**Background**

Schools and hobby builders need a small tracked robot base that arrives driving-ready, without electronics. They add their own battery, motor driver, controller and sensors. The product is a tracked robot tank chassis with two independently driven tracks.

**Goals**

- Carry a 5 kg payload spread over its platform.
- Turn on the spot with that payload on a smooth floor (friction 0.5), within the motors' continuous rating.
- Drive at 0.15 m/s or more at 12 V without payload.
- Offer a platform of at least 120 x 80 mm that takes M3 fixings.
- Carry a battery pack of 105 x 35 x 25 mm without using up that platform.
- Let the user adjust, open and repair a track with hand tools.

**Constraints**

- Volume: 2,000 a year.
- Size: at most 190 long, 190 wide and 95 mm high.
- Mass: at most 750 g without battery.
- Ground clearance between the tracks: at least 10 mm.
- Supply: 12 V nominal, from three lithium cells (11.1 V), through a driver that gives 2 A a channel.
- Each motor connects by a keyed two-pin plug of 2.54 mm pitch, which must reach a driver at the middle of the platform.
- Motor noise must not upset a controller carried on board.
- Use: indoors, 5 to 35 °C, household dust, sessions of up to an hour.

The maker assembles educational robots on its own benches. It buys from general suppliers of moulded, cast, printed, machined and sheet metal parts, wire goods, rubber, finishing and catalogue components.

## Design

## What a turn on the spot asks of the drives

Turning, not driving straight, sizes the motors. I allow 670 g for the chassis, so 5.67 kg or 55.6 N stands on the floor. In the worst case the weight rests under the wheels, at the ends of a 115 mm wheelbase, with the tracks 130 mm apart:

- Force per track: 0.5 x 55.6 N x 57.5 / 130 = 12.3 N.
- Sprocket torque at 25.0 mm pitch radius: 0.31 N m.

A brushed 12 V gearmotor of 33 mm diameter, geared 90:1, gives 0.35 N m rated and 1.0 N m stalled. It turns at 71 rpm unloaded and draws 1.2 A stalled, below the driver's 2 A.

Stall sets the structural loads. The track pulls with 1.0 / 0.025 = 40 N. Where that pull runs round the idler, the idler sees 80 N. With the platform's centre 7 mm off the middle, a wheel also carries up to about 15 N of weight.

## Fitting two motors and a battery between the tracks

Each motor is 41 mm long, or 46.2 mm with its solder tags. Side by side they need 92.4 mm, but an 80 mm frame has 76 mm inside. I put them at diagonally opposite corners, so one running gear is the other turned half round.

The battery cannot lie lengthwise below, where only 61 mm is free between the thermal cutouts on the motors. It goes on top of the frame, under a raised deck.

| Choice | Taken | Alternative | Why it loses |
|---|---|---|---|
| Motor places | Diagonal corners | Both at one end | Width grows to about 186 mm, nearly the whole limit, with both motors' weight at one end |
| Platform | Deck on 30 mm pillars | Frame top alone | Its flat is 72 mm wide, and the battery would cover it |
| Frame | One bent channel | Side plates screwed to a top | Wheel alignment then depends on extra joints |
| Track | Pinned links | Closed rubber belt | The user cannot open it or replace one damaged piece |
| Tension | Idler set in a slot | Spring idler | A spring softer than the 80 N pull gives way at stall and slackens the track |
| Wheels | Pairs of sheet discs | Moulded wheels | Two more moulds, and the sprocket still needs a metal hub |

## The channel and its four legs

The frame is 142 x 80 mm in 2 mm sheet. The wheel axes lie 20.5 mm below its top, which leaves 2 mm over the motors. Legs 37.5 mm deep clear the floor by 11.8 mm.

The idler's pull twists its leg: 80 N x 26 mm = 2.1 N m. Across the axle slot and the spare hole beside it 29.8 mm of width remains, so the shear stress is 3 x 2,080 / (29.8 x 2²) = 52 MPa, about half of what 5052-H32 bears before yielding.

The deck is 134 x 88 mm. Pillar rows 58 mm apart leave over 52 mm for the battery. Both plates have 3.2 mm openings for the owner's M3 screws.

## Making track and wheels agree

Forty-two links of 9.2 mm pitch run round 17-tooth sprockets, so one turn lays 156 mm of track. The pin circle has a radius of 25.03 mm and the hinge knuckles 1.5 mm; a 47 mm rim therefore carries the knuckles on both sprocket and idler.

Each wheel has two 2 mm discs with 17 mm spacers between them. Guide horns on the links run in this gap and keep the track on.

The running bore of each link is 1.4 mm on a 1.2 mm pin. I set it back by 0.1 mm, half the play, so the pulled track has the sprocket's pitch.

## Torque path and overhung wheels

Torque passes from the shaft's flat through the set screw that bears on it into the hub, through two dogs into the outer disc, and through the spacers into the inner disc. The hub's blind bore stops on the shaft's end and puts the teeth in line with the idler.

The sprocket hangs on the gearmotor's own bush. At stall the resultant is 43 N. The 5 mm shaft is weakest where its flat starts, 21.5 mm from the track's middle: 43 x 21.5 / 10.6 mm³ = 87 MPa in bending. With the torque that makes about 120 MPa, and even mild steel yields only at 235 MPa; the bush is the part that will wear.

The idler turns on two shielded ball bearings on a fixed axle. At the shoulder the 3.98 mm journal sees 81 N x 11.1 mm / 6.2 mm³ = 145 MPa; annealed 303 yields at about 240 MPa.

## Holding tension from 5 to 35 °C

An acetal track shrinks against the aluminium frame by 386 mm x 15 K x 87e-6 = 0.5 mm between 20 and 5 °C. I set it with 0.6 mm of slack, which the upper run shows as 6 mm under a light finger. Set at 20 °C, slack then ranges from 0.1 to 1.1 mm. A track set at 35 °C would be 0.4 mm short at 5 °C, so the owner must reset it for the cold.

The M4 axle screw moves 1.5 mm either way in its slot, worth 3 mm of track length. Tightened to 2 N m it clamps with about 2,500 N; at a friction of 0.12 that holds 300 N against the 80 N pull.

## How the pieces are made at 2,000 a year

| Piece | Per chassis | Material | Process and what it asks |
|---|---|---|---|
| Frame | 1 | Aluminium 5052-H32 | Laser, two bends, anodise; 2 mm inner radius |
| Deck | 1 | Aluminium 5052-H32 | Laser, tumble, anodise; flat |
| Sprocket discs | 2 outer, 2 inner | Aluminium 5052-H32 | Laser, tumble, anodise; common tooth outline |
| Idler disc | 4 | Aluminium 5052-H32 | Laser, ream the bearing seat, anodise with the seat plugged |
| Drive hub | 2 | Aluminium 6061-T6 | Turn, mill the dogs, drill and tap |
| Idler axle | 2 | Stainless 303 | Turn from hexagon bar |
| Track link | 84 | Acetal | Injection mould parting at the pins, with side cores for the bores |
| Track pin | 84 | Stainless 304 | Head from wire, roll the knurl |

Links and pins run to 168,000 of each a year, which suits a mould and a header. The sheet parts need no dies of their own.

Bought: gearmotors, MF84ZZ flanged bearings, brass pillars and spacers, screws, plugs, leads, capacitors, thermal cutouts, and cable ties with their mounts.

## Leads that stay off the tracks

No lead crosses a moving joint. Each pair is tied in a loop under the frame, and its plug passes up through the longest cross slot, or through a side slot where the battery covers that one, and round the deck's edge. Over 150 mm is free, and the middle of the deck is 120 mm away. A 100 nF capacitor sits across each motor's tags.

A stalled motor draws too little to blow a 3 A battery fuse, or to be sure of tripping a resettable one that carries a loaded turn, and its 14 W of heat can cause a burn or a fire. So each can has a bimetal thermal cutout, bedded in thermal adhesive and wired into the black lead. It opens at 60 °C, which leaves a loaded turn 25 K above the warmest room. It closes again as the can cools, so a sheet in the box, still to be written, must tell the owner to switch off before freeing a jammed track.

## Assembly and opening a track

1. Screw the pillars and idler axles to the frame. The driver reaches each axle screw through the opposite motor's boss hole.
2. Glue a cutout to each motor's can. Fit motors and leads, then push the sprockets home and tighten their set screws.
3. Build the idlers on their axles.
4. Pin each track as a strip, wind it round the wheels and press in the closing pin in the upper run.
5. Draw out the idler and tighten it: a bent key holds the screw while a thin spanner turns the axle's hexagon.
6. Screw down the deck.

To open a track, push out any pin from its pointed end.

## Check against the brief

| Target | Verdict |
|---|---|
| 5 kg payload | Met by calculation: about 15 N a wheel, and 6 MPa in the deck at its pillars; wear of the motor's bush to be tested |
| Turn with payload within rating | To be tested: 0.31 of 0.35 N m by calculation, or 0.32 with a 0.2 kg battery, which leaves a tenth for the track's own friction |
| 0.15 m/s | Met: 0.185 at the motors' unloaded speed; at 0.15 each still has 0.19 N m for the track's drag |
| Platform 120 x 80 | Met: 134 x 88, with four screw heads on it |
| Battery 105 x 35 x 25 | Met: 30 mm high, over 52 mm wide; the owner ties it down through the side slots |
| Hand tools | Adjusting met, with a spanner under 5 mm thick; the force to push a pin out, and its grip when pressed in again, to be tested |
| 2,000 a year | Met for the parts by the processes chosen; bench time for 84 pins a chassis to be worked out |
| 190 x 190 x 95 | Met: 173 x 170 x 84, and 176 long with both idlers drawn right out |
| 750 g | Met by estimate: 670 g |
| Clearance 10 mm | Met: 11.8 mm |
| 12 V, 2 A a channel | Met at stall: 1.2 A. Missed in a sudden reversal at full speed: about 24 V / 10 ohm = 2.4 A, so the owner's controller must ramp it, and the sheet must say so |
| Plug and reach | Met: keyed, 2.54 mm; over 150 mm of lead for 120 mm |
| Motor noise | To be tested |
| 5 to 35 °C | Slack remains at both ends if set at 20 °C; running when slack to be tested |
| Dust, one-hour sessions | To be tested; idler bearings are shielded, the bush and hinges are open |

One plain bush carries each overhung sprocket. That stays open until the gearmotor's supplier confirms 43 N at 27 mm from its mounting face; if not, the hub needs a bearing of its own.

I accept these weak spots:

- Above a friction of about 0.57, a loaded turn exceeds the rated torque. At a friction of 1 it takes 0.61 N m, for moments only.
- Without a spring, the user must reset the track as it wears.

One more I don't accept: a stall can still cause a burn or a fire if the cutout opens too late, and its 60 °C is not yet proven. Before release, the cutouts must be tested to carry a loaded turn at 35 °C and to cut off a stall at 5 °C before the can burns a finger.

design.py (build123d, millimetres) builds the pieces and their assembly, and ends with product, the parts list, where each made piece names the folder of its shop programs. Its other words: bodies: what moves as one, the first standing still; joins: how the copies of a body hold; joints: a tree, each at 0 in the pose drawn; loops: pins that close a linkage; rolls: how it runs on the floor; cables: drawn only; order: each copy with the way it comes from, and how far; show: about six seconds of the product at work; along: threaded on before the wire is fixed; carries: the load of its use; yearly: how many are made in a year; spec: the ratings, loads, sizes and flows of such a product; drives: what moves each axis; tools: tool points with their payload; tolerances: datums, sizes and fits that matter, by piece. Part 1 of 2:

FILE: design.py
"""Tracked robot tank chassis: a bent frame, two diagonal gearmotors, two link tracks and a raised deck."""
import functools
import math

from build123d import *


SHEET = 2                           # frame, deck and wheel discs
M3, M3_CLEAR = 3, 3.4
SPARE_HOLE = 3.2                    # holes and slots for the owner's M3 screws
EDGE, MOUTH = 0.3, 0.15             # lead-in chamfers and the countersink of tapped holes

# Track link: X along the track, Z outward, both pins on z = 0
PITCH, LINKS = 9.2, 42
TRACK_WIDTH, HINGE_WIDTH = 40, 35.5
TRACK_SLACK = 0.05                  # the spare length by which the upper run sags
LINK_SWING = (-16, 55)              # backward, and round a wheel, until two links meet
SEAT_SWING = (-30, 0)               # a link lifts off its tooth
KNUCKLE_R = 1.5
KNUCKLE_PLAY = 0.2                  # round and beside each knuckle
TONGUE_W = 4                        # the three narrow knuckles
SHOE_HALF = 1                       # half the thickness of the shoe
SHOE_END = PITCH / 2 - KNUCKLE_R - KNUCKLE_PLAY
FLAP_ROOT, FLAP_END, FLAP_TIP = 16.5, 2.5, 0.3
CLEAT_H, CLEAT_TOP, CLEAT_END, CLEAT_SLOPE = 3.8, 2.2, 16, 1.7
CLEAT_MARKS = [(2.8, -25), (7, -25), (11.6, 30)]    # place across, slant
MARK_W, MARK_DEPTH = 0.5, 0.25
GATE_D, GATE_RING = 1, 1.8          # the gate's pip and the ring sunk round it
PANELS = [(2.6, 7.1), (11.9, 15.5)]                 # sunk panels, from and to across
PANEL_DEPTH, PANEL_END = 0.6, 1.8
RIBS, RIB_W = [2.2, 7.5, 11.5], 0.8
WINDOW_L, WINDOW_W, WINDOW_CORNER = 4.2, 3, 0.4
HORN_H, HORN_ROUND = 6.5, 0.4
HORN_ROOT, HORN_TIP = (7, 4, 2), (6.6, 2.6, 1)      # place across, length, thickness: the tip stands 1.4 inside the wheel's disc
GRIP_BORE, RUN_BORE = 1.25, 1.4
PIN_D, PIN_SUNK, POINT_D, POINT_L = 1.2, 1, 0.7, 1  # sunk at both ends; the point draws the knuckles into line
PIN_L = HINGE_WIDTH - 2 * PIN_SUNK
# Mean diameter of the diamond knurl: only its crests, 1.35 across, bite into the bore, and the acetal settles in its grooves
KNURL_D, KNURL_L = 1.26, 4.5
# The running bore is set back by its play, so that the pulled track has the sprocket's pitch
BORES = [(-PITCH / 2, GRIP_BORE), (PITCH / 2 - (RUN_BORE - PIN_D) / 2, RUN_BORE)]
PIN_PROFILE = [(0, 0), (POINT_D / 2, 0), (PIN_D / 2, POINT_L), (PIN_D / 2, PIN_L - KNURL_L - EDGE),
               (KNURL_D / 2, PIN_L - KNURL_L), (KNURL_D / 2, PIN_L), (0, PIN_L)]

# Wheels
TEETH, SPOKES = 17, 3
TOOTH_ANGLE = 360 / TEETH
PITCH_R = PITCH / 2 / math.sin(math.pi / TEETH)
WHEEL_D = 47                        # idler rim and sprocket root
TOOTH_TIP_D, TOOTH_ROOT_W, TOOTH_TIP_R, TOOTH_FILLET = 53, 3.7, 1.5, 0.7
SPROCKET_PCD, SPROCKET_WINDOW_R, SPROCKET_CHORD, SPROCKET_CORNER = 26, 18.5, 10, 2
PHASE_HOLE, PHASE_R = 2, 19.5       # a 2 mm pin through both discs lines up their teeth while the screws are tightened
IDLER_PCD, IDLER_WINDOW, IDLER_SPAN, IDLER_CORNER = 17, (12.5, 18.5), 72, 1.2
SPACER_L, SPACER_AF = 17, 4.7
DISC_SPACING = SPACER_L + SHEET
TONGUES = (-DISC_SPACING / 2, 0, DISC_SPACING / 2)  # the outer two ride on the discs
WHEEL_BASE = (LINKS - TEETH) * PITCH / 2            # with the idler's axle in the middle of its slot
AXLE_X, AXLE_Z, TRACK_Y = WHEEL_BASE / 2, PITCH_R + CLEAT_H, 65
DISC_IN = TRACK_Y - SPACER_L / 2 - SHEET            # a wheel's face towards the frame
DISC_OUT = TRACK_Y + SPACER_L / 2 + SHEET

# Frame and deck
FRAME_L, FRAME_W = 142, 80
BEND_R = SHEET                      # the tightest bend that 5052 bears
LEG_W, LEG_DEPTH, LEG_CORNER = 40, 37.5, 4
WEB_DEPTH = 14                      # the flange between its legs
AXLE_DROP = 20.5                    # from the frame's top to the wheel axes
FRAME_TOP = AXLE_Z + AXLE_DROP
BOSS_HOLE = 9.2                     # it locates the gearmotor
AXLE_SLOT = (7, 4.2)                # the track's take-up, under the head of the idler's screw
LEG_HOLES = [(45.5, -AXLE_DROP), (38, -29)]
POST_X, POST_Y, POST_L = (-63.5, 19.5), 29, 30
POSTS = [(x, y) for x in POST_X for y in (-POST_Y, POST_Y)]
CROSS_SLOT_X, CROSS_SLOT_STEP, CROSS_SLOTS = 35, 9.5, [39, 30, 22, 13]
SIDE_SLOT_X, SIDE_SLOT_Y, SIDE_SLOT_L = 42, 28, 31
FRAME_HOLES = [(-POST_X[0], POST_Y), (-POST_X[0], -POST_Y), (0, 9.5), (0, -9.5), (7, 26), (7, -20)]
DECK_L, DECK_W, DECK_X, DECK_CORNER = 134, 88, -7, 3
DECK_HOLES = [(-56, 27), (-41.5, 30), (-9, 21), (-52, -27), (-41.5, -29), (-24.5, -29)]
DECK_GRID_X, DECK_GRID = 26, (18, 14.5, 3, 2)
DECK_Z = FRAME_TOP + POST_L

# Gearmotor of the 33 mm class, with an offset shaft
MOTOR_D, MOTOR_OFFSET, MOTOR_EDGE = 33, 7, 0.6
GEARBOX_L, CAN_L, CAP_L = 16, 22, 3
MOTOR_L = GEARBOX_L + CAN_L + CAP_L
MOTOR_FACE = FRAME_W / 2 - SHEET
CAN_BAND, BAND_STEP, CRIMPS, CRIMP = 5, 0.15, 8, (1.6, 1.2, 0.8)
SEAM_NOTCH = (2, 7.5, 1.2)          # in the rim of the gearbox's sleeve
TAG_R, TAG_ANGLE, TAG_W, TAG_T, TAG_EYE, EYE_D = 13.5, -10, 3.2, 0.4, 3.6, 1.5
REAR_BUSH_D, REAR_BUSH_L = 8, 2
CUTOUT_L, CUTOUT_W, CUTOUT_T, CUTOUT_EDGE = 15, 7, 3.5, 1           # the thermal cutout lies between the gearbox and the can's band
CUTOUT_SEAT_R = MOTOR_D / 2 - BAND_STEP
BOSS_D, BOSS_L, BUSH_L = 9, 4, 10
MOUNT_PCD, MOUNT_ANGLE, MOUNT_DEPTH = 26, 45, 5     # two M3
MOUNTS = [(MOTOR_OFFSET + r * math.cos(math.radians(MOUNT_ANGLE)), r * math.sin(math.radians(MOUNT_ANGLE))) for r in (MOUNT_PCD / 2, -MOUNT_PCD / 2)]
SHAFT_D, SHAFT_PLAY, SHAFT_FLOAT, SHAFT_L, SHAFT_FLAT, FLAT_L = 5, 0.02, 0.2, 16, 2, 10.5
# A 520-size motor (12 V, 10 ohm, 18 mN m at stall) behind four spur stages of 65% in all
MOTOR_RPM, RATIO, STALL_A = 6400, 90, 1.2
STALL_NM, RATED_NM, RPM = 1.0, 0.35, round(MOTOR_RPM / RATIO)

# Drive hub
HUB_D, HUB_START = 13, 43
HUB_L = DISC_OUT - SHEET - HUB_START
HUB_BORE_L = MOTOR_FACE + SHAFT_L - HUB_START       # the shaft's end stops on the bore's floor, which puts the teeth in line with the idler
DOG_D, DOG_W, DOG_H = 9, 3, 1.6     # two driving dogs, which the M6 screw's head covers
DISC_PLAY = 0.3                     # of the laser-cut discs on hub and dogs
HUB_THREAD, HUB_THREAD_L, HUB_DRILL, HUB_DRILL_L, M6_CLEAR = 6, 12, 5, 15, 6.4
SET_SCREW_L, SET_SCREW_Z = 4, 6

# Idler axle and its MF84ZZ flanged bearings
BEARING_BORE, BEARING_D, BEARING_W = 4, 8, 3
FLANGE_D, FLANGE_W, INNER_RING_D = 9.2, 0.6, 5.2
SHIELD_D, SHIELD_SUNK = 7.2, 0.25
SEAT_D, JOURNAL_D = 7.99, 3.98      # the outer rings turn, so they are pressed up to their flanges; the inner rings slide on
AXLE_AF, AXLE_HEX_L = 10, 10        # a spanner on the hexagon tightens the axle on its screw
AXLE_CORNERS = AXLE_AF / math.cos(math.radians(30))
AXLE_D, SHOULDER_D, SHOULDER_L, END_PLAY = 9, 5, 0.8, 0.4
AXLE_FOOT = DISC_IN - FLANGE_W - FRAME_W / 2
AXLE_L = DISC_OUT + FLANGE_W + END_PLAY - FRAME_W / 2
FOOT_THREAD, FOOT_THREAD_L, FOOT_DRILL, FOOT_DRILL_L = 4, 7.5, 3.3, 9.5
TIP_THREAD, TIP_THREAD_L, TIP_DRILL, TIP_DRILL_L = 2, 4, 1.6, 5.2

# Motor leads with their capacitor, cable tie and plug
LEAD_D, LEAD_PITCH = 1.3, 2.54
HANK_X, HANK_R = 24, 7.5            # the spare length lies in one loop under the frame
CAPACITOR_D, CAPACITOR_T, LEG_D, LEG_OFFSET = 5, 2, 0.5, 1.2
TIE_X, TIE_Y, TIE_W, TIE_T, TIE_HEAD = -19, 18, 2.5, 1, (4.5, 3.5, 4)
PAD_SIZE, PAD_T, SADDLE, SADDLE_SLOT = 12.5, 1.2, (6, 5, 2), (3, 1.2)       # the tie's adhesive mount
PLUG_X, PLUG_SIZE, PLUG_RIB, PLUG_CONTACT = 2, (14, 2 * LEAD_PITCH, LEAD_PITCH), (8, 0.7, 1), (6, 1, 1)      # it passes the frame's slots
LEAD_Z = FRAME_TOP - SHEET - PAD_T - SADDLE[2] - LEAD_D / 2

# Screws, all with medium-strength thread lock (a nylon patch on the axle screws, which are set again): thread, length, head diameter, head height, key
CAP_M3, CAP_M6 = (M3, 8, 5.5, 3, 2.5), (HUB_THREAD, 12, 10, 6, 5)
BUTTON_M3, BUTTON_M4, WAFER_M2 = (M3, 6, 5.7, 1.65, 2), (FOOT_THREAD, 8, 7.6, 2.2, 2.5), (TIP_THREAD, 3, 5, 1, 1.3)

TRACK_PHASE = 140                   # a tooth, and the link on it
LINKS_AHEAD = 2                     # from a track's first link, in the middle of the sprocket's wrap, to that one
CLOSING_LINK = 11                   # in the middle of the upper run
SPROCKET_ANGLES = (TRACK_PHASE, TRACK_PHASE + 2 * TOOTH_ANGLE)
IDLER_ANGLES = (83, 37)

UP = (Align.CENTER, Align.CENTER, Align.MIN)
DOWN = (Align.CENTER, Align.CENTER, Align.MAX)


def polar(radius, degrees):
    return radius * math.cos(math.radians(degrees)), radius * math.sin(math.radians(degrees))


def tangent(point, centre, radius):
    """Where a straight line from the point touches the circle, on its clockwise side."""
    dx, dy = point[0] - centre[0], point[1] - centre[1]
    x, y = polar(radius, math.degrees(math.atan2(dy, dx) - math.acos(radius / math.hypot(dx, dy))))
    return centre[0] + x, centre[1] + y


def drill_point(d):
    """Length of the cone that a 118 degree drill leaves."""
    return d / 2 / math.tan(math.radians(118 / 2))


# ---------------------------------------------------------------- frame and deck

def top_openings():
    with BuildSketch() as sketch:
        with Locations(*POSTS):
            Circle(M3_CLEAR / 2)
        with Locations(*FRAME_HOLES):
            Circle(SPARE_HOLE / 2)
        with GridLocations(2 * SIDE_SLOT_X, 2 * SIDE_SLOT_Y, 2, 2):
            SlotOverall(SIDE_SLOT_L, SPARE_HOLE)
        for k, length in enumerate(CROSS_SLOTS):
            with GridLocations(2 * (CROSS_SLOT_X + k * CROSS_SLOT_STEP), 0, 2, 1):
                SlotOverall(length, SPARE_HOLE, rotation=90)
    return sketch.sketch


def flange_outline():
    """A flange seen from outside, its top at y = 0: two legs and the web between them."""
    with BuildSketch() as sketch:
        Rectangle(FRAME_L, LEG_DEPTH, align=(Align.CENTER, Align.MAX))
        with Locations((0, -WEB_DEPTH)):
            Rectangle(FRAME_L - 2 * LEG_W, LEG_DEPTH, align=(Align.CENTER, Align.MAX), mode=Mode.SUBTRACT)
        fillet(sketch.vertices().filter_by(lambda v: v.Y < -SHEET), LEG_CORNER)
    return sketch.sketch


def flange_holes():
    """Seen from outside: the gearmotor's boss and M3 screws on the left, the slot for the idler's M4 screw on the right."""
    with BuildSketch() as sketch:
        with Locations((-AXLE_X, -AXLE_DROP)):
            Circle(BOSS_HOLE / 2)
            with Locations(*MOUNTS):
                Circle(M3_CLEAR / 2)
        with Locations((AXLE_X, -AXLE_DROP)):
            SlotOverall(*AXLE_SLOT)
        with Locations(*LEG_HOLES):
            Circle(SPARE_HOLE / 2)
    return sketch.sketch


def make_frame():
    """A channel with its top face on z = 0."""
    with BuildPart() as frame:
        with BuildSketch(Plane.YZ) as channel:
            Rectangle(FRAME_W, LEG_DEPTH, align=(Align.CENTER, Align.MAX))
            fillet(channel.vertices().group_by(Axis.Y)[-1], BEND_R + SHEET)
            with Locations((0, -SHEET)):
                RectangleRounded(FRAME_W - 2 * SHEET, 2 * LEG_DEPTH, BEND_R, align=(Align.CENTER, Align.MAX), mode=Mode.SUBTRACT)
        extrude(amount=FRAME_L / 2, both=True)
        extrude(Plane.XZ * flange_outline(), amount=FRAME_W, both=True, mode=Mode.INTERSECT)
        extrude(top_openings(), amount=-SHEET, mode=Mode.SUBTRACT)
        for side in (Plane.XZ, Plane.XZ.rotated((0, 0, 180))):
            extrude(side * flange_holes(), amount=FRAME_W, mode=Mode.SUBTRACT)
    return frame.part


def make_deck():
    with BuildPart() as deck:
        with BuildSketch():
            with Locations((DECK_X, 0)):
                RectangleRounded(DECK_L, DECK_W, DECK_CORNER)
            with Locations(*POSTS):
                Circle(M3_CLEAR / 2, mode=Mode.SUBTRACT)
            with Locations(*DECK_HOLES):
                Circle(SPARE_HOLE / 2, mode=Mode.SUBTRACT)
            with Locations((DECK_GRID_X, 0)), GridLocations(*DECK_GRID):
                Circle(SPARE_HOLE / 2, mode=Mode.SUBTRACT)
        extrude(amount=SHEET)
    return deck.part


# ---------------------------------------------------------------- wheels

def sprocket_blank():
    """What both sprocket discs share: teeth, windows, screw holes and the phase hole."""
    root = (math.sqrt(WHEEL_D ** 2 - TOOTH_ROOT_W ** 2) / 2, TOOTH_ROOT_W / 2)
    flank = tangent(root, (TOOTH_TIP_D / 2 - TOOTH_TIP_R, 0), TOOTH_TIP_R)
    with BuildSketch() as tooth:
        with BuildLine():
            Polyline(flank, root, (0, 0), (root[0], -root[1]), (flank[0], -flank[1]))
            ThreePointArc((flank[0], -flank[1]), (TOOTH_TIP_D / 2, 0), flank)
        make_face()
    with BuildSketch() as window:
        Circle(SPROCKET_WINDOW_R)
        split(bisect_by=Plane.YZ.offset(SPROCKET_CHORD))
        fillet(window.vertices().group_by(Axis.X)[0], SPROCKET_CORNER)
    with BuildSketch() as blank:
        Circle(WHEEL_D / 2)
        with PolarLocations(0, TEETH):
            add(tooth.sketch)
        fillet(blank.vertices().filter_by(lambda v: math.hypot(v.X, v.Y) < WHEEL_D / 2 + TOOTH_FILLET), TOOTH_FILLET)
        with PolarLocations(0, SPOKES, start_angle=180 / SPOKES):
            add(window.sketch, mode=Mode.SUBTRACT)
        with PolarLocations(SPROCKET_PCD / 2, SPOKES):
            Circle(M3_CLEAR / 2, mode=Mode.SUBTRACT)
        with Locations((PHASE_R, 0)):
            Circle(PHASE_HOLE / 2, mode=Mode.SUBTRACT)
    return blank.sketch


def make_outer_sprocket_disc():
    with BuildPart() as disc:
        extrude(sprocket_blank(), amount=SHEET)
        with BuildSketch():         # the M6 screw's hole, with a notch for each of the hub's dogs
            Circle((DOG_D + DISC_PLAY) / 2)
            Rectangle(DOG_W + DISC_PLAY, HUB_D, mode=Mode.INTERSECT)
            Circle(M6_CLEAR / 2)
        extrude(amount=SHEET, mode=Mode.SUBTRACT)
    return disc.part


def make_inner_sprocket_disc():
    with BuildPart() as disc:
        extrude(sprocket_blank(), amount=SHEET)
        Hole((HUB_D + DISC_PLAY) / 2)       # centred on the hub
    return disc.part


def make_idler_disc():
    with BuildSketch() as window:
        Circle(IDLER_WINDOW[1])
        Circle(IDLER_WINDOW[0], mode=Mode.SUBTRACT)
        Polygon((0, 0), polar(WHEEL_D, -IDLER_SPAN / 2), polar(WHEEL_D, IDLER_SPAN / 2), align=None, mode=Mode.INTERSECT)
        fillet(window.vertices().filter_by(lambda v: abs(v.Y) > IDLER_CORNER), IDLER_CORNER)
    with BuildPart() as disc:
        with BuildSketch():
            Circle(WHEEL_D / 2)
            with PolarLocations(0, SPOKES, start_angle=180 / SPOKES):
                add(window.sketch, mode=Mode.SUBTRACT)
            with PolarLocations(IDLER_PCD / 2, SPOKES):
                Circle(M3_CLEAR / 2, mode=Mode.SUBTRACT)
        extrude(amount=SHEET)
        Hole(SEAT_D / 2)                    # reamed 8 N7 for the MF84ZZ bearing
    return disc.part


def make_drive_hub():
    """Stands on the end that faces the gearmotor."""
    top, thread_end, drill_end = HUB_L + DOG_H, HUB_L - HUB_THREAD_L, HUB_L - HUB_DRILL_L
    with BuildPart() as hub:
        with BuildSketch(Plane.XZ):         # blind bore 5 H7 for the gearmotor's D shaft, M6 in the outer end
            Polygon((SHAFT_D / 2 + EDGE, 0), (HUB_D / 2 - EDGE, 0), (HUB_D / 2, EDGE), (HUB_D / 2, HUB_L - EDGE), (HUB_D / 2 - EDGE, HUB_L),
                    (DOG_D / 2, HUB_L), (DOG_D / 2, top - EDGE), (DOG_D / 2 - EDGE, top),
                    (M6_CLEAR / 2, top), (M6_CLEAR / 2, HUB_L), (HUB_THREAD / 2, HUB_L - drill_point(M6_CLEAR - HUB_THREAD)),
                    (HUB_THREAD / 2, thread_end), (HUB_DRILL / 2, thread_end), (HUB_DRILL / 2, drill_end), (0, drill_end - drill_point(HUB_DRILL)),
                    (0, HUB_BORE_L), (SHAFT_D / 2, HUB_BORE_L), (SHAFT_D / 2, EDGE), align=None)
        revolve(axis=Axis.Z)
        with BuildSketch(Plane.XY.offset(HUB_L)):       # leaves the two dogs that drive the outer disc
            Circle(HUB_D)
            Rectangle(DOG_W, HUB_D, mode=Mode.SUBTRACT)
        extrude(amount=DOG_H, mode=Mode.SUBTRACT)
        with Locations(Location((0, 0, SET_SCREW_Z), (0, 90, 0)), Location((0, 0, SET_SCREW_Z), (-90, 0, 0))):
            Cylinder(M3 / 2, HUB_D, align=UP, mode=Mode.SUBTRACT)       # two set screws
    return hub.part


def make_idler_axle():
    """Turned from hexagon bar. It stands on the frame's leg; its shoulder touches only the bearing's inner ring."""
    body, face, bevel = AXLE_FOOT - SHOULDER_L, AXLE_AF / 2 - EDGE, (AXLE_CORNERS - AXLE_AF) / 2 + 2 * EDGE
    with BuildPart() as axle:
        with BuildSketch(Plane.XZ):
            Polygon((0, 0), (face, 0), (face + bevel, bevel), (face + bevel, AXLE_HEX_L - bevel), (face, AXLE_HEX_L),
                    (AXLE_D / 2, AXLE_HEX_L), (AXLE_D / 2, body - EDGE), (AXLE_D / 2 - EDGE, body),
                    (SHOULDER_D / 2, body), (SHOULDER_D / 2, AXLE_FOOT), (JOURNAL_D / 2, AXLE_FOOT),
                    (JOURNAL_D / 2, AXLE_L - EDGE), (JOURNAL_D / 2 - EDGE, AXLE_L), (0, AXLE_L), align=None)
            for end, inward, thread_d, thread_l, drill_d, drill_l in ((0, 1, FOOT_THREAD, FOOT_THREAD_L, FOOT_DRILL, FOOT_DRILL_L),
                                                                      (AXLE_L, -1, TIP_THREAD, TIP_THREAD_L, TIP_DRILL, TIP_DRILL_L)):
                tapped_hole = [(0, 0), (thread_d / 2 + MOUTH, 0), (thread_d / 2, MOUTH), (thread_d / 2, thread_l),
                               (drill_d / 2, thread_l), (drill_d / 2, drill_l), (0, drill_l + drill_point(drill_d))]
                Polygon(*[(r, end + inward * depth) for r, depth in tapped_hole], align=None, mode=Mode.SUBTRACT)
        revolve(axis=Axis.Z)
        with BuildSketch():
            RegularPolygon(AXLE_AF / 2, 6, major_radius=False)
        extrude(amount=AXLE_L, mode=Mode.INTERSECT)
    return axle.part


# ---------------------------------------------------------------- track

def cleat_profile():
    """Side view of the cleat, standing on its knuckle."""
    x, z = tangent((CLEAT_TOP / 2, CLEAT_H), (0, 0), KNUCKLE_R)
    with BuildSketch() as sketch:
        with BuildLine(Location((-PITCH / 2, 0))):
            Polyline((x, z), (CLEAT_TOP / 2, CLEAT_H), (-CLEAT_TOP / 2, CLEAT_H), (-x, z))
            ThreePointArc((-x, z), (0, -KNUCKLE_R), (x, z))
        make_face()
    return sketch.sketch


def tongue_rooms():
    """The pockets under the cleat in which the next link's narrow knuckles turn."""
    room = KNUCKLE_R + KNUCKLE_PLAY
    with BuildPart() as rooms:
        with BuildSketch(*[Plane.XZ.offset(y) for y in TONGUES]):
            with Locations((-PITCH / 2, 0)):
                Circle(room)
                Polygon((room, 0), (0, room), (-2 * room, room), (-2 * room, -room), (room, -room), align=None)
        extrude(amount=TONGUE_W / 2 + KNUCKLE_PLAY, both=True)
    return rooms.part


def make_track_link():
    front, rear, edge = -PITCH / 2, PITCH / 2, TRACK_WIDTH / 2
    with BuildPart() as link:
        # shoe with a thin flap at each edge, and its four sunk panels
        with BuildSketch(Plane.YZ.offset(front)):
            Polygon((-edge, -SHOE_HALF), (edge, -SHOE_HALF), (edge, FLAP_TIP), (FLAP_ROOT, SHOE_HALF),
                    (-FLAP_ROOT, SHOE_HALF), (-edge, FLAP_TIP), align=None)
        extrude(amount=SHOE_END - front)
        with BuildSketch():
            for x, notch_from in ((front, HINGE_WIDTH / 2), (rear, FLAP_ROOT)):
                with Locations((x, -edge), (x, edge)):
                    Rectangle(PITCH - 2 * FLAP_END, 2 * (edge - notch_from))
        extrude(amount=SHOE_HALF, both=True, mode=Mode.SUBTRACT)
        with BuildSketch(Plane.XY.offset(SHOE_HALF)):
            for inner, outer in PANELS:
                with Locations((PANEL_END, 0)), GridLocations(0, inner + outer, 1, 2):
                    Rectangle(PANEL_END - front, outer - inner, align=(Align.MAX, Align.CENTER))
        extrude(amount=-PANEL_DEPTH, mode=Mode.SUBTRACT)
        # wide knuckles, and the cleat over them, which slopes down at its ends
        with Locations(Location((front, 0, 0), (90, 0, 90))):
            Cylinder(KNUCKLE_R, HINGE_WIDTH)
        extrude(Plane.XZ * cleat_profile(), amount=CLEAT_END, both=True)
        chamfer(link.edges().filter_by(Axis.X).group_by(Axis.Z)[-1], CLEAT_SLOPE)
        # narrow knuckles
        with BuildSketch(*[Plane.XZ.offset(y) for y in TONGUES]):
            with Locations((rear, 0)):
                Circle(KNUCKLE_R)
                Rectangle(rear, 2 * SHOE_HALF, align=(Align.MAX, Align.CENTER))
        extrude(amount=TONGUE_W / 2, both=True)
        # a haunch at the cleat's root keeps a full wall round each pocket, and backs the bar that the tooth drives
        with BuildSketch(*[Plane.XZ.offset(y) for y in TONGUES]):
            Polygon((-WINDOW_L / 2, SHOE_HALF), (front, CLEAT_H), (front, SHOE_HALF), align=None)
        extrude(amount=TONGUE_W / 2, both=True)
        # ribs that sweep up into the cleat, and the marks on its crest
        crest = (front + CLEAT_TOP / 2, CLEAT_H)
        with BuildSketch(*[Plane.XZ.offset(sign * y) for y in RIBS for sign in (1, -1)]):
            with BuildLine():
                Polyline(crest, (front, CLEAT_H), (front, 0), (0, 0), (0, SHOE_HALF))
                RadiusArc((0, SHOE_HALF), crest, PITCH / 2)
            make_face()
        extrude(amount=RIB_W / 2, both=True)
        with BuildSketch(Plane.XY.offset(CLEAT_H)):
            for y, slant in CLEAT_MARKS:
                with Locations(Location((front, y), slant), Location((front, -y), -slant)):
                    Rectangle(2 * CLEAT_TOP, MARK_W)
            with Locations((front, 0)):
                Circle(GATE_RING / 2)
                Circle(GATE_D / 2, mode=Mode.SUBTRACT)
        extrude(amount=-MARK_DEPTH, mode=Mode.SUBTRACT)
        # guide horns, whose sloping outer faces and round tips lead them in between the wheel discs
        for sign in (1, -1):
            for depth, (y, length, thickness) in ((SHOE_HALF, HORN_ROOT), (HORN_H, HORN_TIP)):
                with BuildSketch(Plane((0, sign * y, -depth))):
                    Rectangle(length, thickness)
            loft(ruled=True)
        fillet(link.edges().group_by(Axis.Z)[0], HORN_ROUND)
        # windows for the sprocket's teeth, pockets for the next link, pin bores
        with BuildSketch():
            with GridLocations(0, DISC_SPACING, 1, 2):
                RectangleRounded(WINDOW_L, WINDOW_W, WINDOW_CORNER)
        extrude(amount=SHOE_HALF, both=True, mode=Mode.SUBTRACT)
        add(tongue_rooms(), mode=Mode.SUBTRACT)
        for x, bore in BORES:
            with Locations(Location((x, 0, 0), (90, 0, 0))):
                Hole(bore / 2)
        with Locations(*[Location((front, y, 0), (90 if y < 0 else -90, 0, 0)) for y in (-HINGE_WIDTH / 2, HINGE_WIDTH / 2)]):
            Cone(GRIP_BORE / 2, GRIP_BORE / 2 + EDGE, EDGE, align=DOWN, mode=Mode.SUBTRACT)     # lead-ins for the pin
    return link.part


def make_track_pin():
    """Its knurled end, on top, grips a link's outer knuckle; the next link turns on the plain shank."""
    with BuildPart() as pin:
        with BuildSketch(Plane.XZ):
            Polygon(*PIN_PROFILE, align=None)
        revolve(axis=Axis.Z)
    return pin.part


# ---------------------------------------------------------------- bought parts

def make_gearbox():
    """Origin on the output axis, in the mounting face."""
    with BuildPart() as gearbox:
        with Locations((MOTOR_OFFSET, 0, 0)):
            Cylinder(MOTOR_D / 2, GEARBOX_L, align=DOWN)
        chamfer(gearbox.edges().filter_by(GeomType.CIRCLE), MOTOR_EDGE)
        with Locations((MOTOR_OFFSET - MOTOR_D / 2, 0, -GEARBOX_L)):
            Box(*SEAM_NOTCH, align=UP, mode=Mode.SUBTRACT)
        Cylinder(BOSS_D / 2, BOSS_L, align=UP)
        chamfer(gearbox.edges().group_by(Axis.Z)[-1], EDGE)
        with Locations((0, 0, BOSS_L)):
            Hole((SHAFT_D + SHAFT_PLAY) / 2, BUSH_L)
        with Locations(*MOUNTS):
            Cylinder(M3 / 2, MOUNT_DEPTH, align=DOWN, mode=Mode.SUBTRACT)
    return gearbox.part


def make_output_shaft():
    with BuildPart() as shaft:
        with Locations((0, 0, SHAFT_L)):
            Cylinder((SHAFT_D - SHAFT_PLAY) / 2, SHAFT_L + BUSH_L - BOSS_L - SHAFT_FLOAT, align=DOWN)
        chamfer(shaft.edges().group_by(Axis.Z)[-1], EDGE)
        with Locations((SHAFT_FLAT, 0, SHAFT_L)):
            Box(SHAFT_D, SHAFT_D, FLAT_L, align=(Align.MIN, Align.CENTER, Align.MAX), mode=Mode.SUBTRACT)
    return shaft.part


def make_motor_can():
    with BuildPart() as can:
        Cylinder(MOTOR_D / 2 - BAND_STEP, CAN_L, align=DOWN)
        chamfer(can.edges().group_by(Axis.Z)[-1], MOTOR_EDGE)
        with Locations((0, 0, -CAN_L)):
            Cylinder(MOTOR_D / 2, CAN_BAND, align=UP)
            with PolarLocations(MOTOR_D / 2, CRIMPS, start_angle=TAG_ANGLE):
                Box(*CRIMP, align=UP, mode=Mode.SUBTRACT)       # crimps that hold the end cap
    return can.part


def make_end_cap():
    with BuildPart() as cap:
        Cylinder(MOTOR_D / 2 - EDGE, CAP_L, align=DOWN)
        fillet(cap.edges().group_by(Axis.Z)[0], MOTOR_EDGE)
        Cylinder(REAR_BUSH_D / 2, CAP_L + REAR_BUSH_L, align=DOWN)
    return cap.part


def make_motor_tag():
    with BuildPart() as tag:
        with BuildSketch(Plane.YZ):
            Rectangle(TAG_W, TAG_EYE, align=(Align.CENTER, Align.MAX))
            with Locations((0, -TAG_EYE)):
                Circle(TAG_W / 2)
                Circle(EYE_D / 2, mode=Mode.SUBTRACT)
        extrude(amount=TAG_T / 2, both=True)
    return tag.part


def make_capacitor():
    """A ceramic disc whose two legs reach the motor's tags."""
    with BuildPart() as capacitor:
        with Locations((0, LEG_OFFSET, 0)):
            Cylinder(CAPACITOR_D / 2, CAPACITOR_T)
        fillet(capacitor.edges().filter_by(GeomType.CIRCLE), CAPACITOR_T / 3)
        Cylinder(LEG_D / 2, 2 * TAG_R - TAG_T, rotation=(0, 90, 0))
    return capacitor.part


def make_thermal_cutout():
    """On its bed of thermal adhesive, which fills the curve of the motor's can; the origin is the can's."""
    with BuildPart() as cutout:
        with Locations((0, 0, -CUTOUT_EDGE)):
            Box(CUTOUT_SEAT_R + CUTOUT_T, CUTOUT_W, CUTOUT_L, align=(Align.MIN, Align.CENTER, Align.MAX))
            Cylinder(CUTOUT_SEAT_R, 2 * CAN_L, mode=Mode.SUBTRACT)
    return cutout.part


def make_plug():
    """Single-row 2.54 mm crimp housing with a keying rib on its edge; the leads enter at x = 0."""
    length, width, _ = PLUG_SIZE
    with BuildPart() as plug:
        Box(*PLUG_SIZE, align=(Align.MIN, Align.CENTER, Align.CENTER))
        with Locations((length, width / 2, 0)):
            Box(*PLUG_RIB, align=(Align.MAX, Align.MIN, Align.CENTER))
        with Locations((length, 0, 0)), GridLocations(0, LEAD_PITCH, 1, 2):
            Box(*PLUG_CONTACT, align=(Align.MAX, Align.CENTER, Align.CENTER), mode=Mode.SUBTRACT)
    return plug.part


def make_tie_mount():
    """Hangs by its adhesive face."""
    with BuildPart() as mount:
        Box(PAD_SIZE, PAD_SIZE, PAD_T, align=DOWN)
        with Locations((0, 0, -PAD_T)):
            Box(*SADDLE, align=DOWN)
            Box(SADDLE_SLOT[0], PAD_SIZE, SADDLE_SLOT[1], align=DOWN, mode=Mode.SUBTRACT)
    return mount.part


def make_cable_tie():
    """Drawn tight round the mount's saddle and both turns of the leads, its tail cut off; the origin is the mount's."""
    width, height = SADDLE[1], SADDLE[2] - SADDLE_SLOT[1] + 2 * LEAD_D
    middle = -PAD_T - SADDLE_SLOT[1] - height / 2
    with BuildPart() as tie:
        with BuildSketch(Plane.YZ), Locations((0, middle)):
            RectangleRounded(width + 2 * TIE_T, height + 2 * TIE_T, TIE_T)
            Rectangle(width, height, mode=Mode.SUBTRACT)
        extrude(amount=TIE_W / 2, both=True)
        with Locations((0, (width + TIE_T) / 2, middle)):
            Box(*TIE_HEAD, align=(Align.CENTER, Align.MIN, Align.CENTER))
    return tie.part


def make_spacer(length):
    """Hexagonal brass pillar, tapped M3."""
    with BuildPart() as spacer:
        with BuildSketch():
            RegularPolygon(SPACER_AF / 2, 6, major_radius=False)
            Circle(M3 / 2, mode=Mode.SUBTRACT)
        extrude(amount=length)
    return spacer.part


def make_bearing_outer():
    """The flange stands on z = 0."""
    with BuildPart() as ring:
        Cylinder(FLANGE_D / 2, FLANGE_W, align=UP)
        Cylinder(BEARING_D / 2, BEARING_W - FLANGE_W, align=DOWN)
        chamfer(ring.edges().group_by(Axis.Z)[0], EDGE / 2)
        Hole(INNER_RING_D / 2 + SHAFT_PLAY)
        with Locations((0, 0, FLANGE_W), (0, 0, FLANGE_W - BEARING_W)):     # the sunk shields
            Cylinder(SHIELD_D / 2, 2 * SHIELD_SUNK, mode=Mode.SUBTRACT)
    return ring.part


def make_bearing_inner():
    with BuildPart() as ring:
        with Locations((0, 0, FLANGE_W)):
            Cylinder(INNER_RING_D / 2, BEARING_W, align=DOWN)
        Hole(BEARING_BORE / 2)
    return ring.part


def make_screw(d, length, head_d, head_h, key, button=False):
    """Socket screw; the head bears on z = 0."""
    tip = 0.12 * d
    rim, top = ((head_d / 2, 0.15 * head_h), (0.65 * key, head_h)) if button else ((head_d / 2, 0.9 * head_h), (head_d / 2 - 0.1 * head_h, head_h))
    with BuildPart() as screw:
        with BuildSketch(Plane.XZ):
            with BuildLine():
                Polyline(top, (0, head_h), (0, -length), (d / 2 - tip, -length), (d / 2, tip - length), (d / 2, 0), (head_d / 2, 0), rim)
                if button:
                    RadiusArc(rim, top, -0.6 * head_d)
                else:
                    Line(rim, top)
            make_face()
        revolve(axis=Axis.Z)
        with BuildSketch(Plane.XY.offset(head_h)):
            RegularPolygon(key / 2, 6, major_radius=False)
        extrude(amount=-0.55 * head_h, mode=Mode.SUBTRACT)
    return screw.part


def make_set_screw():
    with BuildPart() as screw:
        Cylinder(M3 / 2, SET_SCREW_L, align=DOWN)
        chamfer(screw.edges().group_by(Axis.Z)[0], 0.12 * M3)
        with BuildSketch():
            RegularPolygon(M3 / 4, 6, major_radius=False)
        extrude(amount=-M3 / 2, mode=Mode.SUBTRACT)
    return screw.part


# ---------------------------------------------------------------- places

NEAR, FAR = BOTH = (0, 1)
SIDES = (Rot(0, 0, 0), Rot(0, 0, 180))      # the far running gear is the near one turned half round
FLIP = Rot(180, 0, 0)


def on_axis(side, x, out, angle=0):
    """On an axis across the frame, so far out from its middle, with z pointing outward."""
    return SIDES[side] * Location((x, -out, AXLE_Z), (90, 0, 0)) * Rot(0, 0, angle)


def sprocket(side, out):
    return on_axis(side, -AXLE_X, out, SPROCKET_ANGLES[side])


def idler(side, out):
    return on_axis(side, AXLE_X, out, IDLER_ANGLES[side])


def motor(side, depth):
    """On the motor's own axis, so deep behind the mounting face."""
    return on_axis(side, MOTOR_OFFSET - AXLE_X, MOTOR_FACE - depth, TAG_ANGLE)


def spacer_places(out):
    """Three on each wheel: near sprocket, near idler, far sprocket, far idler."""
    return [wheel(side, out) * Rot(0, 0, k * 360 / SPOKES) * Pos(pcd / 2, 0, 0)
            for side in BOTH for wheel, pcd in ((sprocket, SPROCKET_PCD), (idler, IDLER_PCD)) for k in range(SPOKES)]


def track_point(s, sag):
    """x and z of the line of pins, s links on from the top of the sprocket towards the idler."""
    run = WHEEL_BASE / PITCH
    lower, s = divmod(s % LINKS, LINKS / 2)
    if s < run:
        x, z = s * PITCH - AXLE_X, PITCH_R - (0 if lower else sag * math.sin(math.pi * s / run) ** 2)
    else:
        x, z = polar(PITCH_R, 90 - (s - run) * TOOTH_ANGLE)
        x += AXLE_X
    return (-x, AXLE_Z - z) if lower else (x, AXLE_Z + z)


def lay_pins(first, sag):
    """The pins, stepped off link by link from the first one, and the length by which the last passes it."""
    s, pins = first, [track_point(first, sag)]
    for _ in range(LINKS):
        s += 1
        for _ in range(3):
            s += (PITCH + TRACK_SLACK / LINKS - math.dist(pins[-1], track_point(s, sag))) / PITCH
        pins.append(track_point(s, sag))
    return pins, (s - first - LINKS) * PITCH


@functools.cache
def track_pins(travel):
    """The closed track when it has run on by so many pitches; its upper run takes up the spare length."""
    first = travel - LINKS_AHEAD - 0.5 - (TRACK_PHASE - 90) / TOOTH_ANGLE
    spare = lay_pins(first, 0)[1]
    return lay_pins(first, 2 / math.pi * math.sqrt(spare * WHEEL_BASE))[0]


def link_pose(k, travel=0):
    """x, z and tilt of a link. Link 0 is seated on the sprocket; the numbers run on over the top and round the idler."""
    (x0, z0), (x1, z1) = track_pins(travel)[k % LINKS:][:2]
    return (x0 + x1) / 2, (z0 + z1) / 2, -math.degrees(math.atan2(z1 - z0, x1 - x0))


def link_bend(k, travel=0):
    """The angle between a link and the one before it."""
    return math.remainder(link_pose(k, travel)[2] - link_pose(k - 1, travel)[2], 360)


def link_place(side, k):
    x, z, tilt = link_pose(k)
    return SIDES[side] * Location((x, -TRACK_Y, z), (0, tilt, 0))

if __name__ == "__main__":
    link, pin = make_track_link(), make_track_pin()
    outer_disc, inner_disc, idler_disc = make_outer_sprocket_disc(), make_inner_sprocket_disc(), make_idler_disc()
    hub, axle = make_drive_hub(), make_idler_axle()
    gearbox, shaft, can, cap, tag = make_gearbox(), make_output_shaft(), make_motor_can(), make_end_cap(), make_motor_tag()
    capacitor, cutout, plug, tie_mount, tie = make_capacitor(), make_thermal_cutout(), make_plug(), make_tie_mount(), make_cable_tie()
    standoff, spacer = make_spacer(POST_L), make_spacer(SPACER_L)
    outer_ring, inner_ring = make_bearing_outer(), make_bearing_inner()
    cap_m3, cap_m6, wafer_m2, set_screw = make_screw(*CAP_M3), make_screw(*CAP_M6), make_screw(*WAFER_M2), make_set_screw()
    button_m3, button_m4 = make_screw(*BUTTON_M3, button=True), make_screw(*BUTTON_M4, button=True)
    links = [link_place(s, k) for s in BOTH for k in range(LINKS)]
    bearings = [place for s in BOTH for place in (idler(s, DISC_IN) * FLIP, idler(s, DISC_OUT))]
    on_flat = Location((SHAFT_FLAT + SET_SCREW_L, 0, 0), (0, 90, 0))
    on_round = Location((0, (SHAFT_D - SHAFT_PLAY) / 2 + SET_SCREW_L, 0), (-90, 0, 0))
    assembly = Compound(children=[
        Location((0, 0, FRAME_TOP)) * make_frame(),  # Frame-1
        Location((0, 0, DECK_Z)) * make_deck(),  # Deck-1
        *[Location((x, y, FRAME_TOP)) * standoff for x, y in POSTS],  # Standoff
        *[Location((x, y, FRAME_TOP - SHEET)) * FLIP * cap_m3 for x, y in POSTS],  # Standoff screw, thread lock
        *[Location((x, y, DECK_Z + SHEET)) * cap_m3 for x, y in POSTS],  # Deck screw, thread lock
        *[on_axis(s, -AXLE_X, MOTOR_FACE) * gearbox for s in BOTH],  # Gearbox
        *[sprocket(s, MOTOR_FACE) * shaft for s in BOTH],  # Output shaft
        *[motor(s, GEARBOX_L) * can for s in BOTH],  # Motor can
        *[motor(s, GEARBOX_L + CAN_L) * cap for s in BOTH],  # Motor end cap
        *[motor(s, MOTOR_L) * Pos(x, 0, 0) * tag for s in BOTH for x in (-TAG_R, TAG_R)],  # Motor tag
        *[motor(s, MOTOR_L + TAG_EYE) * Pos(0, LEG_OFFSET, 0) * capacitor for s in BOTH],  # Capacitor
        *[motor(s, GEARBOX_L) * cutout for s in BOTH],  # Thermal cutout
        *[on_axis(s, -AXLE_X, FRAME_W / 2) * Pos(x, y, 0) * button_m3 for s in BOTH for x, y in MOUNTS],  # Motor screw, thread lock
        *[side * Location((TIE_X, TIE_Y, FRAME_TOP - SHEET)) * tie_mount for side in SIDES],  # Tie mount
        *[side * Location((TIE_X, TIE_Y, FRAME_TOP - SHEET)) * tie for side in SIDES],  # Cable tie
        *[side * Location((PLUG_X, TIE_Y - HANK_R, LEAD_Z)) * plug for side in SIDES],  # Motor plug
        *[sprocket(s, HUB_START) * hub for s in BOTH],  # Drive hub
        *[sprocket(s, HUB_START + SET_SCREW_Z) * place * set_screw for s in BOTH for place in (on_flat, on_round)],  # Set screw, thread lock
        *[sprocket(s, DISC_IN) * inner_disc for s in BOTH],  # Inner sprocket disc
        *[sprocket(s, DISC_OUT - SHEET) * outer_disc for s in BOTH],  # Outer sprocket disc
        *[sprocket(s, DISC_OUT) * cap_m6 for s in BOTH],  # Hub screw, thread lock
        *[on_axis(s, AXLE_X, FRAME_W / 2) * axle for s in BOTH],  # Idler axle
        *[on_axis(s, AXLE_X, FRAME_W / 2 - SHEET) * FLIP * button_m4 for s in BOTH],  # Axle screw, thread lock
        *[on_axis(s, AXLE_X, FRAME_W / 2 + AXLE_L) * wafer_m2 for s in BOTH],  # Retaining screw, thread lock
        *[idler(s, out) * idler_disc for s in BOTH for out in (DISC_IN, DISC_OUT - SHEET)],  # Idler disc
        *[place * outer_ring for place in bearings],  # Bearing outer ring
        *[place * inner_ring for place in bearings],  # Bearing inner ring
        *[place * spacer for place in spacer_places(DISC_IN + SHEET)],  # Wheel spacer
        *[place * FLIP * cap_m3 for place in spacer_places(DISC_IN)],  # Inner wheel screw, thread lock
        *[place * cap_m3 for place in spacer_places(DISC_OUT)],  # Outer wheel screw, thread lock
        *[place * link for place in links],  # Track link
        *[place * Location((-PITCH / 2, PIN_L / 2, 0), (90, 0, 0)) * pin for place in links],  # Track pin
    ])


# ---------------------------------------------------------------- product

NAMES = ("near", "far")
GEARMOTOR = f"DC gear motor {MOTOR_D} mm, size 520, brushed 12 V {STALL_A} A stall, {RATIO}:1, {RPM} rpm, {STALL_NM} N m stall"
BEARING = "flanged ball bearing MF84ZZ 4 x 8 x 3"
ALUMINIUM_SHEET, BLUE, BRIGHT = "aluminium 5052-H32", "#0f3fd0 anodised aluminium", "stainless steel"
PAYLOAD_KG = 5
SHOW_PITCHES = 3.5


def of(side, name, count=1):
    """The copies of a piece on one side, which has count of them."""
    return [f"{name}-{count * side + k + 1}" for k in range(count)]


def world(side, x, y, z):
    """A point or direction of the near side, on the given side."""
    return [-x, -y, z] if side == FAR else [x, y, z]


def way(place, x, y, z):
    """A direction of a piece's own, in the product's frame."""
    return list((place * Pos(x, y, z)).position - place.position)


def thread(d, pitch, length, male=False, at=(0, 0)):
    return {"male": male, "d": d, "pitch": pitch, "from": [*at, 0], "to": [*at, length]}


def put(copies, direction, travel=15):
    return {"put": copies, "from": direction, "travel": travel}


def wheel_set(side, wheel):
    """Spacers, inner screws and outer screws of the sprocket (0) or the idler (1)."""
    return [of(2 * side + wheel, name, SPOKES) for name in ("Wheel spacer", "Inner wheel screw, thread lock", "Outer wheel screw, thread lock")]


def link_name(side, k):
    return f"{NAMES[side]} link {k % LINKS + 1}"


def side_bodies(side):
    drive = [copy for name in ("Output shaft", "Drive hub", "Inner sprocket disc", "Outer sprocket disc", "Hub screw, thread lock") for copy in of(side, name)]
    return {f"{NAMES[side]} sprocket": sum(wheel_set(side, 0), drive + of(side, "Set screw, thread lock", 2)),
            f"{NAMES[side]} idler": sum(wheel_set(side, 1), of(side, "Idler disc", 2) + of(side, "Bearing outer ring", 2)),
            **{link_name(side, k): list(pair) for k, pair in enumerate(zip(of(side, "Track link", LINKS), of(side, "Track pin", LINKS)))}}


def side_joins(side):
    return [*[[ring, disc, "press"] for ring, disc in zip(of(side, "Bearing outer ring", 2), of(side, "Idler disc", 2))],
            *[[pin, link, "press"] for pin, link in zip(of(side, "Track pin", LINKS), of(side, "Track link", LINKS))],
            *[[*of(side, "Capacitor"), tag, "solder"] for tag in of(side, "Motor tag", 2)],
            [*of(side, "Thermal cutout"), *of(side, "Motor can"), "glue"],
            [*of(side, "Tie mount"), "Frame-1", "glue"], [*of(side, "Cable tie"), *of(side, "Tie mount"), "tie"]]


def link_pin(side, k):
    return {"at": list((link_place(side, k) * Pos(-PITCH / 2, 0, 0)).position), "axis": world(side, 0, 1, 0)}


def track_joints(side):
    """Each link hinges on the one before it."""
    # The first hinges on the knuckle that lies between two of the sprocket's teeth; as the track runs on, every link takes that place in turn
    return [{"name": link_name(side, k), "type": "hinge", "on": link_name(side, k - 1) if k else f"{NAMES[side]} sprocket", "moves": link_name(side, k),
             **link_pin(side, k), "range": [limit - link_bend(k) for limit in LINK_SWING] if k else SEAT_SWING, "limp": True} for k in range(LINKS)]


def driven(pitches):
    """The pose after driving so many pitches forward: the sprockets pull the tracks round, and these turn the idlers."""
    pose = {"roll": math.radians(pitches * TOOTH_ANGLE) * TOOTH_TIP_D / 2}      # counted at the teeth's tips
    for side, travel in ((NEAR, pitches), (FAR, -pitches)):
        pose[f"{NAMES[side]} idler"] = pitches * TOOTH_ANGLE
        pose.update({link_name(side, k): link_bend(k, travel) - link_bend(k) if k else 0 for k in range(LINKS)})
    return pose


def trip(start, end):
    """Drives from one place to another, a quarter of a pitch at a time."""
    step = 1 if end > start else -1
    return [{"move": driven((k + step) / 4), "seconds": 0.07, "steady": True} for k in range(round(4 * start), round(4 * end), step)]


def motor_leads(side):
    """From each tag, the black one by way of the cutout, through the cable tie, once round the hank, and through the tie again to the plug."""
    low, middle = LEAD_Z - LEAD_D, TIE_Y - HANK_R
    tags = motor(side, MOTOR_L + TAG_EYE)
    cutout = motor(side, GEARBOX_L + CUTOUT_EDGE + CUTOUT_L) * Pos(CUTOUT_SEAT_R + CUTOUT_T / 2, 0, 0)
    leads = [{"d": LEAD_D, "finish": "black plastic", "through": [
        ["frame", list((tags * Pos(TAG_R, 0, 0)).position), world(side, 1, 0, 0)],
        ["frame", list((cutout * Pos(0, -CUTOUT_W / 4, 0)).position), world(side, 0, -1, 0)]]}]
    for start, across, lane, colour in ((tags * Pos(-TAG_R, 0, 0), 1, LEAD_PITCH / 2, "red"),
                                        (cutout * Pos(0, CUTOUT_W / 4, 0), 0, -LEAD_PITCH / 2, "black")):
        r = HANK_R + lane
        points = [(TIE_X - SADDLE[0], middle + r, low, 0), (HANK_X, middle + r, low, 0), (HANK_X + r, middle, low, -90),
                  (HANK_X, middle - r, low, 180), (-HANK_X, middle - r, LEAD_Z, 180), (-HANK_X - r, middle, LEAD_Z, 90),
                  (-HANK_X, middle + r, LEAD_Z, 0), (TIE_X + SADDLE[0], middle + r, LEAD_Z, 0), (PLUG_X, middle + lane, LEAD_Z, 0)]
        leads.append({"d": LEAD_D, "finish": f"{colour} plastic", "through": [
            ["frame", list(start.position), world(side, across, 1, 0)],
            *[["frame", world(side, x, y, z), world(side, *polar(1, heading), 0)] for x, y, z, heading in points]]})
    return leads


def axle_steps(side):
    """The screw is run in before the motors go in, through the boss hole of the opposite leg, and left so that the axle just slides in its slot."""
    return [put(of(side, "Idler axle"), world(side, 0, -1, 0)), put(of(side, "Axle screw, thread lock"), world(side, 0, 1, 0))]


def drive_steps(side):
    """The sprocket is pushed home on the shaft's end, with its first set screw over the flat."""
    outward, inward, name = world(side, 0, -1, 0), world(side, 0, 1, 0), NAMES[side]
    spacers, inner_screws, outer_screws = wheel_set(side, 0)
    unit = [copy for piece in ("Gearbox", "Output shaft", "Motor can", "Motor end cap") for copy in of(side, piece)] + of(side, "Motor tag", 2)
    return [{"group": f"{name} motor", "steps": [{"put": unit}, put(of(side, "Thermal cutout"), way(motor(side, 0), 1, 0, 0)), put(of(side, "Capacitor"), inward)]},
            {"put": [f"@{name} motor"], "path": [world(side, 0, SHAFT_L + 2, 0), [0, 0, -LEG_DEPTH]]},
            put(of(side, "Motor screw, thread lock", 2), outward, 25),
            put(of(side, "Tie mount") + of(side, "Motor plug"), [0, 0, -1], LEG_DEPTH),
            {"put": of(side, "Cable tie"), "in_place": "tied"},
            {"group": f"{name} sprocket", "steps": [
                {"put": of(side, "Inner sprocket disc")}, put(spacers, outward), put(inner_screws, inward),
                put(of(side, "Outer sprocket disc"), outward), put(outer_screws, outward),
                put(of(side, "Drive hub"), inward, HUB_L), put(of(side, "Hub screw, thread lock"), outward)]},
            put([f"@{name} sprocket"], outward, 20),
            *[put([screw], way(sprocket(side, 0), x, y, 0), 30) for screw, (x, y) in zip(of(side, "Set screw, thread lock", 2), ((1, 0), (0, 1)))]]


def idler_steps(side):
    """The outer disc is screwed down on the axle, which brings the two bearings in line."""
    outward, inward, name = world(side, 0, -1, 0), world(side, 0, 1, 0), NAMES[side]
    spacers, inner_screws, outer_screws = wheel_set(side, 1)
    inner_disc, outer_disc = of(side, "Idler disc", 2)
    inner_bearing, outer_bearing = map(list, zip(of(side, "Bearing outer ring", 2), of(side, "Bearing inner ring", 2)))
    return [{"group": f"{name} outer idler disc", "steps": [{"put": [outer_disc]}, put(outer_bearing, outward)]},
            {"group": f"{name} idler", "steps": [
                {"put": [inner_disc]}, put(inner_bearing, inward), put(spacers, outward), put(inner_screws, inward)]},
            put([f"@{name} idler"], outward, 30), put([f"@{name} outer idler disc"], outward), put(outer_screws, outward),
            put(of(side, "Retaining screw, thread lock"), outward)]


def track_steps(side):
    """The links are pinned into an open strip on the bench, in a jig that backs the press and sets the pins' depth.
    With the idler slid in, the strip is wound round the wheels and closed by one pin in the upper run, where pliers reach both of its edges.
    The idler is drawn out until that run gives 6 under a light finger where it is tightest, and its axle is tightened to 2 N m:
    a bent key holds the screw, and a thin spanner turns the hexagon, between leg and track.
    To open the track, any pin is pushed out from its pointed end."""
    links, pins, outward = of(side, "Track link", LINKS), of(side, "Track pin", LINKS), world(side, 0, -1, 0)
    first, *middle, last = [(CLOSING_LINK + k) % LINKS for k in range(LINKS)]
    strip = [{"put": [links[first]]}]
    for k in middle:
        strip += [put([links[k]], way(link_place(side, k), 0, 0, 1)), put([pins[k]], outward, TRACK_WIDTH)]
    place = link_place(side, last)
    strip += [{"put": [links[last]], "turn": {**link_pin(side, last), "angle": 50},
               "path": [way(place, 2.5, 0, -3), way(place, 0, 0, -6), world(side, 0, -TRACK_WIDTH - 5, 0)]}, put([pins[last]], outward, TRACK_WIDTH)]
    return [{"group": f"{NAMES[side]} track", "steps": strip}, {"put": [f"@{NAMES[side]} track"], "in_place": "wound"}, put([pins[first]], outward, TRACK_WIDTH)]


product = {
    "name": "Tracked robot tank chassis",
    "yearly": 2000,
    "pieces": {
        "Frame": {"folder": "frame", "material": ALUMINIUM_SHEET, "finish": BLUE},
        "Deck": {"folder": "deck", "material": ALUMINIUM_SHEET, "finish": "#2b2b2b anodised aluminium"},
        "Outer sprocket disc": {"folder": "outer_sprocket_disc", "material": ALUMINIUM_SHEET, "finish": BLUE},
        "Inner sprocket disc": {"folder": "inner_sprocket_disc", "material": ALUMINIUM_SHEET, "finish": BLUE},
        "Idler disc": {"folder": "idler_disc", "material": ALUMINIUM_SHEET, "finish": BLUE},
        "Drive hub": {"folder": "drive_hub", "material": "aluminium 6061-T6", "finish": "aluminium"},
        "Idler axle": {"folder": "idler_axle", "material": "stainless steel 303", "finish": BRIGHT},
        "Track link": {"folder": "track_link", "material": "acetal (POM)", "finish": "#1c1d20 plastic"},
        "Track pin": {"folder": "track_pin", "material": "stainless steel 304", "finish": BRIGHT},
        "Gearbox": {"bought": GEARMOTOR, "material": "steel", "finish": "zinc steel", "grams": 42, "threads": [thread(M3, 0.5, -MOUNT_DEPTH, at=at) for at in MOUNTS]},
        "Output shaft": {"bought": GEARMOTOR, "material": "steel", "finish": "steel", "grams": 3},
        "Motor can": {"bought": GEARMOTOR, "material": "steel", "finish": "zinc steel", "grams": 55},
        "Motor end cap": {"bought": GEARMOTOR, "material": "PA6", "finish": "black plastic", "grams": 4},
        "Motor tag": {"bought": GEARMOTOR, "material": "brass", "finish": "brass", "grams": 0.05},
        "Capacitor": {"bought": "ceramic suppression capacitor 100 nF 50 V", "material": "ceramic", "finish": "#d9a520 plastic", "grams": 0.2},
        "Thermal cutout": {"bought": "bimetal thermal cutout 15 x 7 x 3.5, insulated, opens at 60 C, self-resetting, 2 A", "material": "PA6", "finish": "black plastic", "grams": 1},
        "Motor plug": {"bought": "keyed plug 2-pin, single-row 2.54 mm crimp housing, 3 A", "material": "PA6", "finish": "white plastic", "grams": 0.3},
        "Tie mount": {"bought": "self-adhesive cable tie mount 12.5 x 12.5", "material": "PA6", "finish": "black plastic", "grams": 0.3},
        "Cable tie": {"bought": "releasable cable tie 2.5 x 100", "material": "PA6", "finish": "black plastic", "grams": 0.1},
        "Standoff": {"bought": "hex standoff M3 x 30, female-female", "material": "brass", "finish": "brass", "grams": 3.5, "threads": [thread(M3, 0.5, POST_L)]},
        "Wheel spacer": {"bought": "hex standoff M3 x 17, female-female", "material": "brass", "finish": "brass", "grams": 2, "threads": [thread(M3, 0.5, SPACER_L)]},
        "Bearing outer ring": {"bought": BEARING, "material": "steel", "finish": "steel", "grams": 0.5},
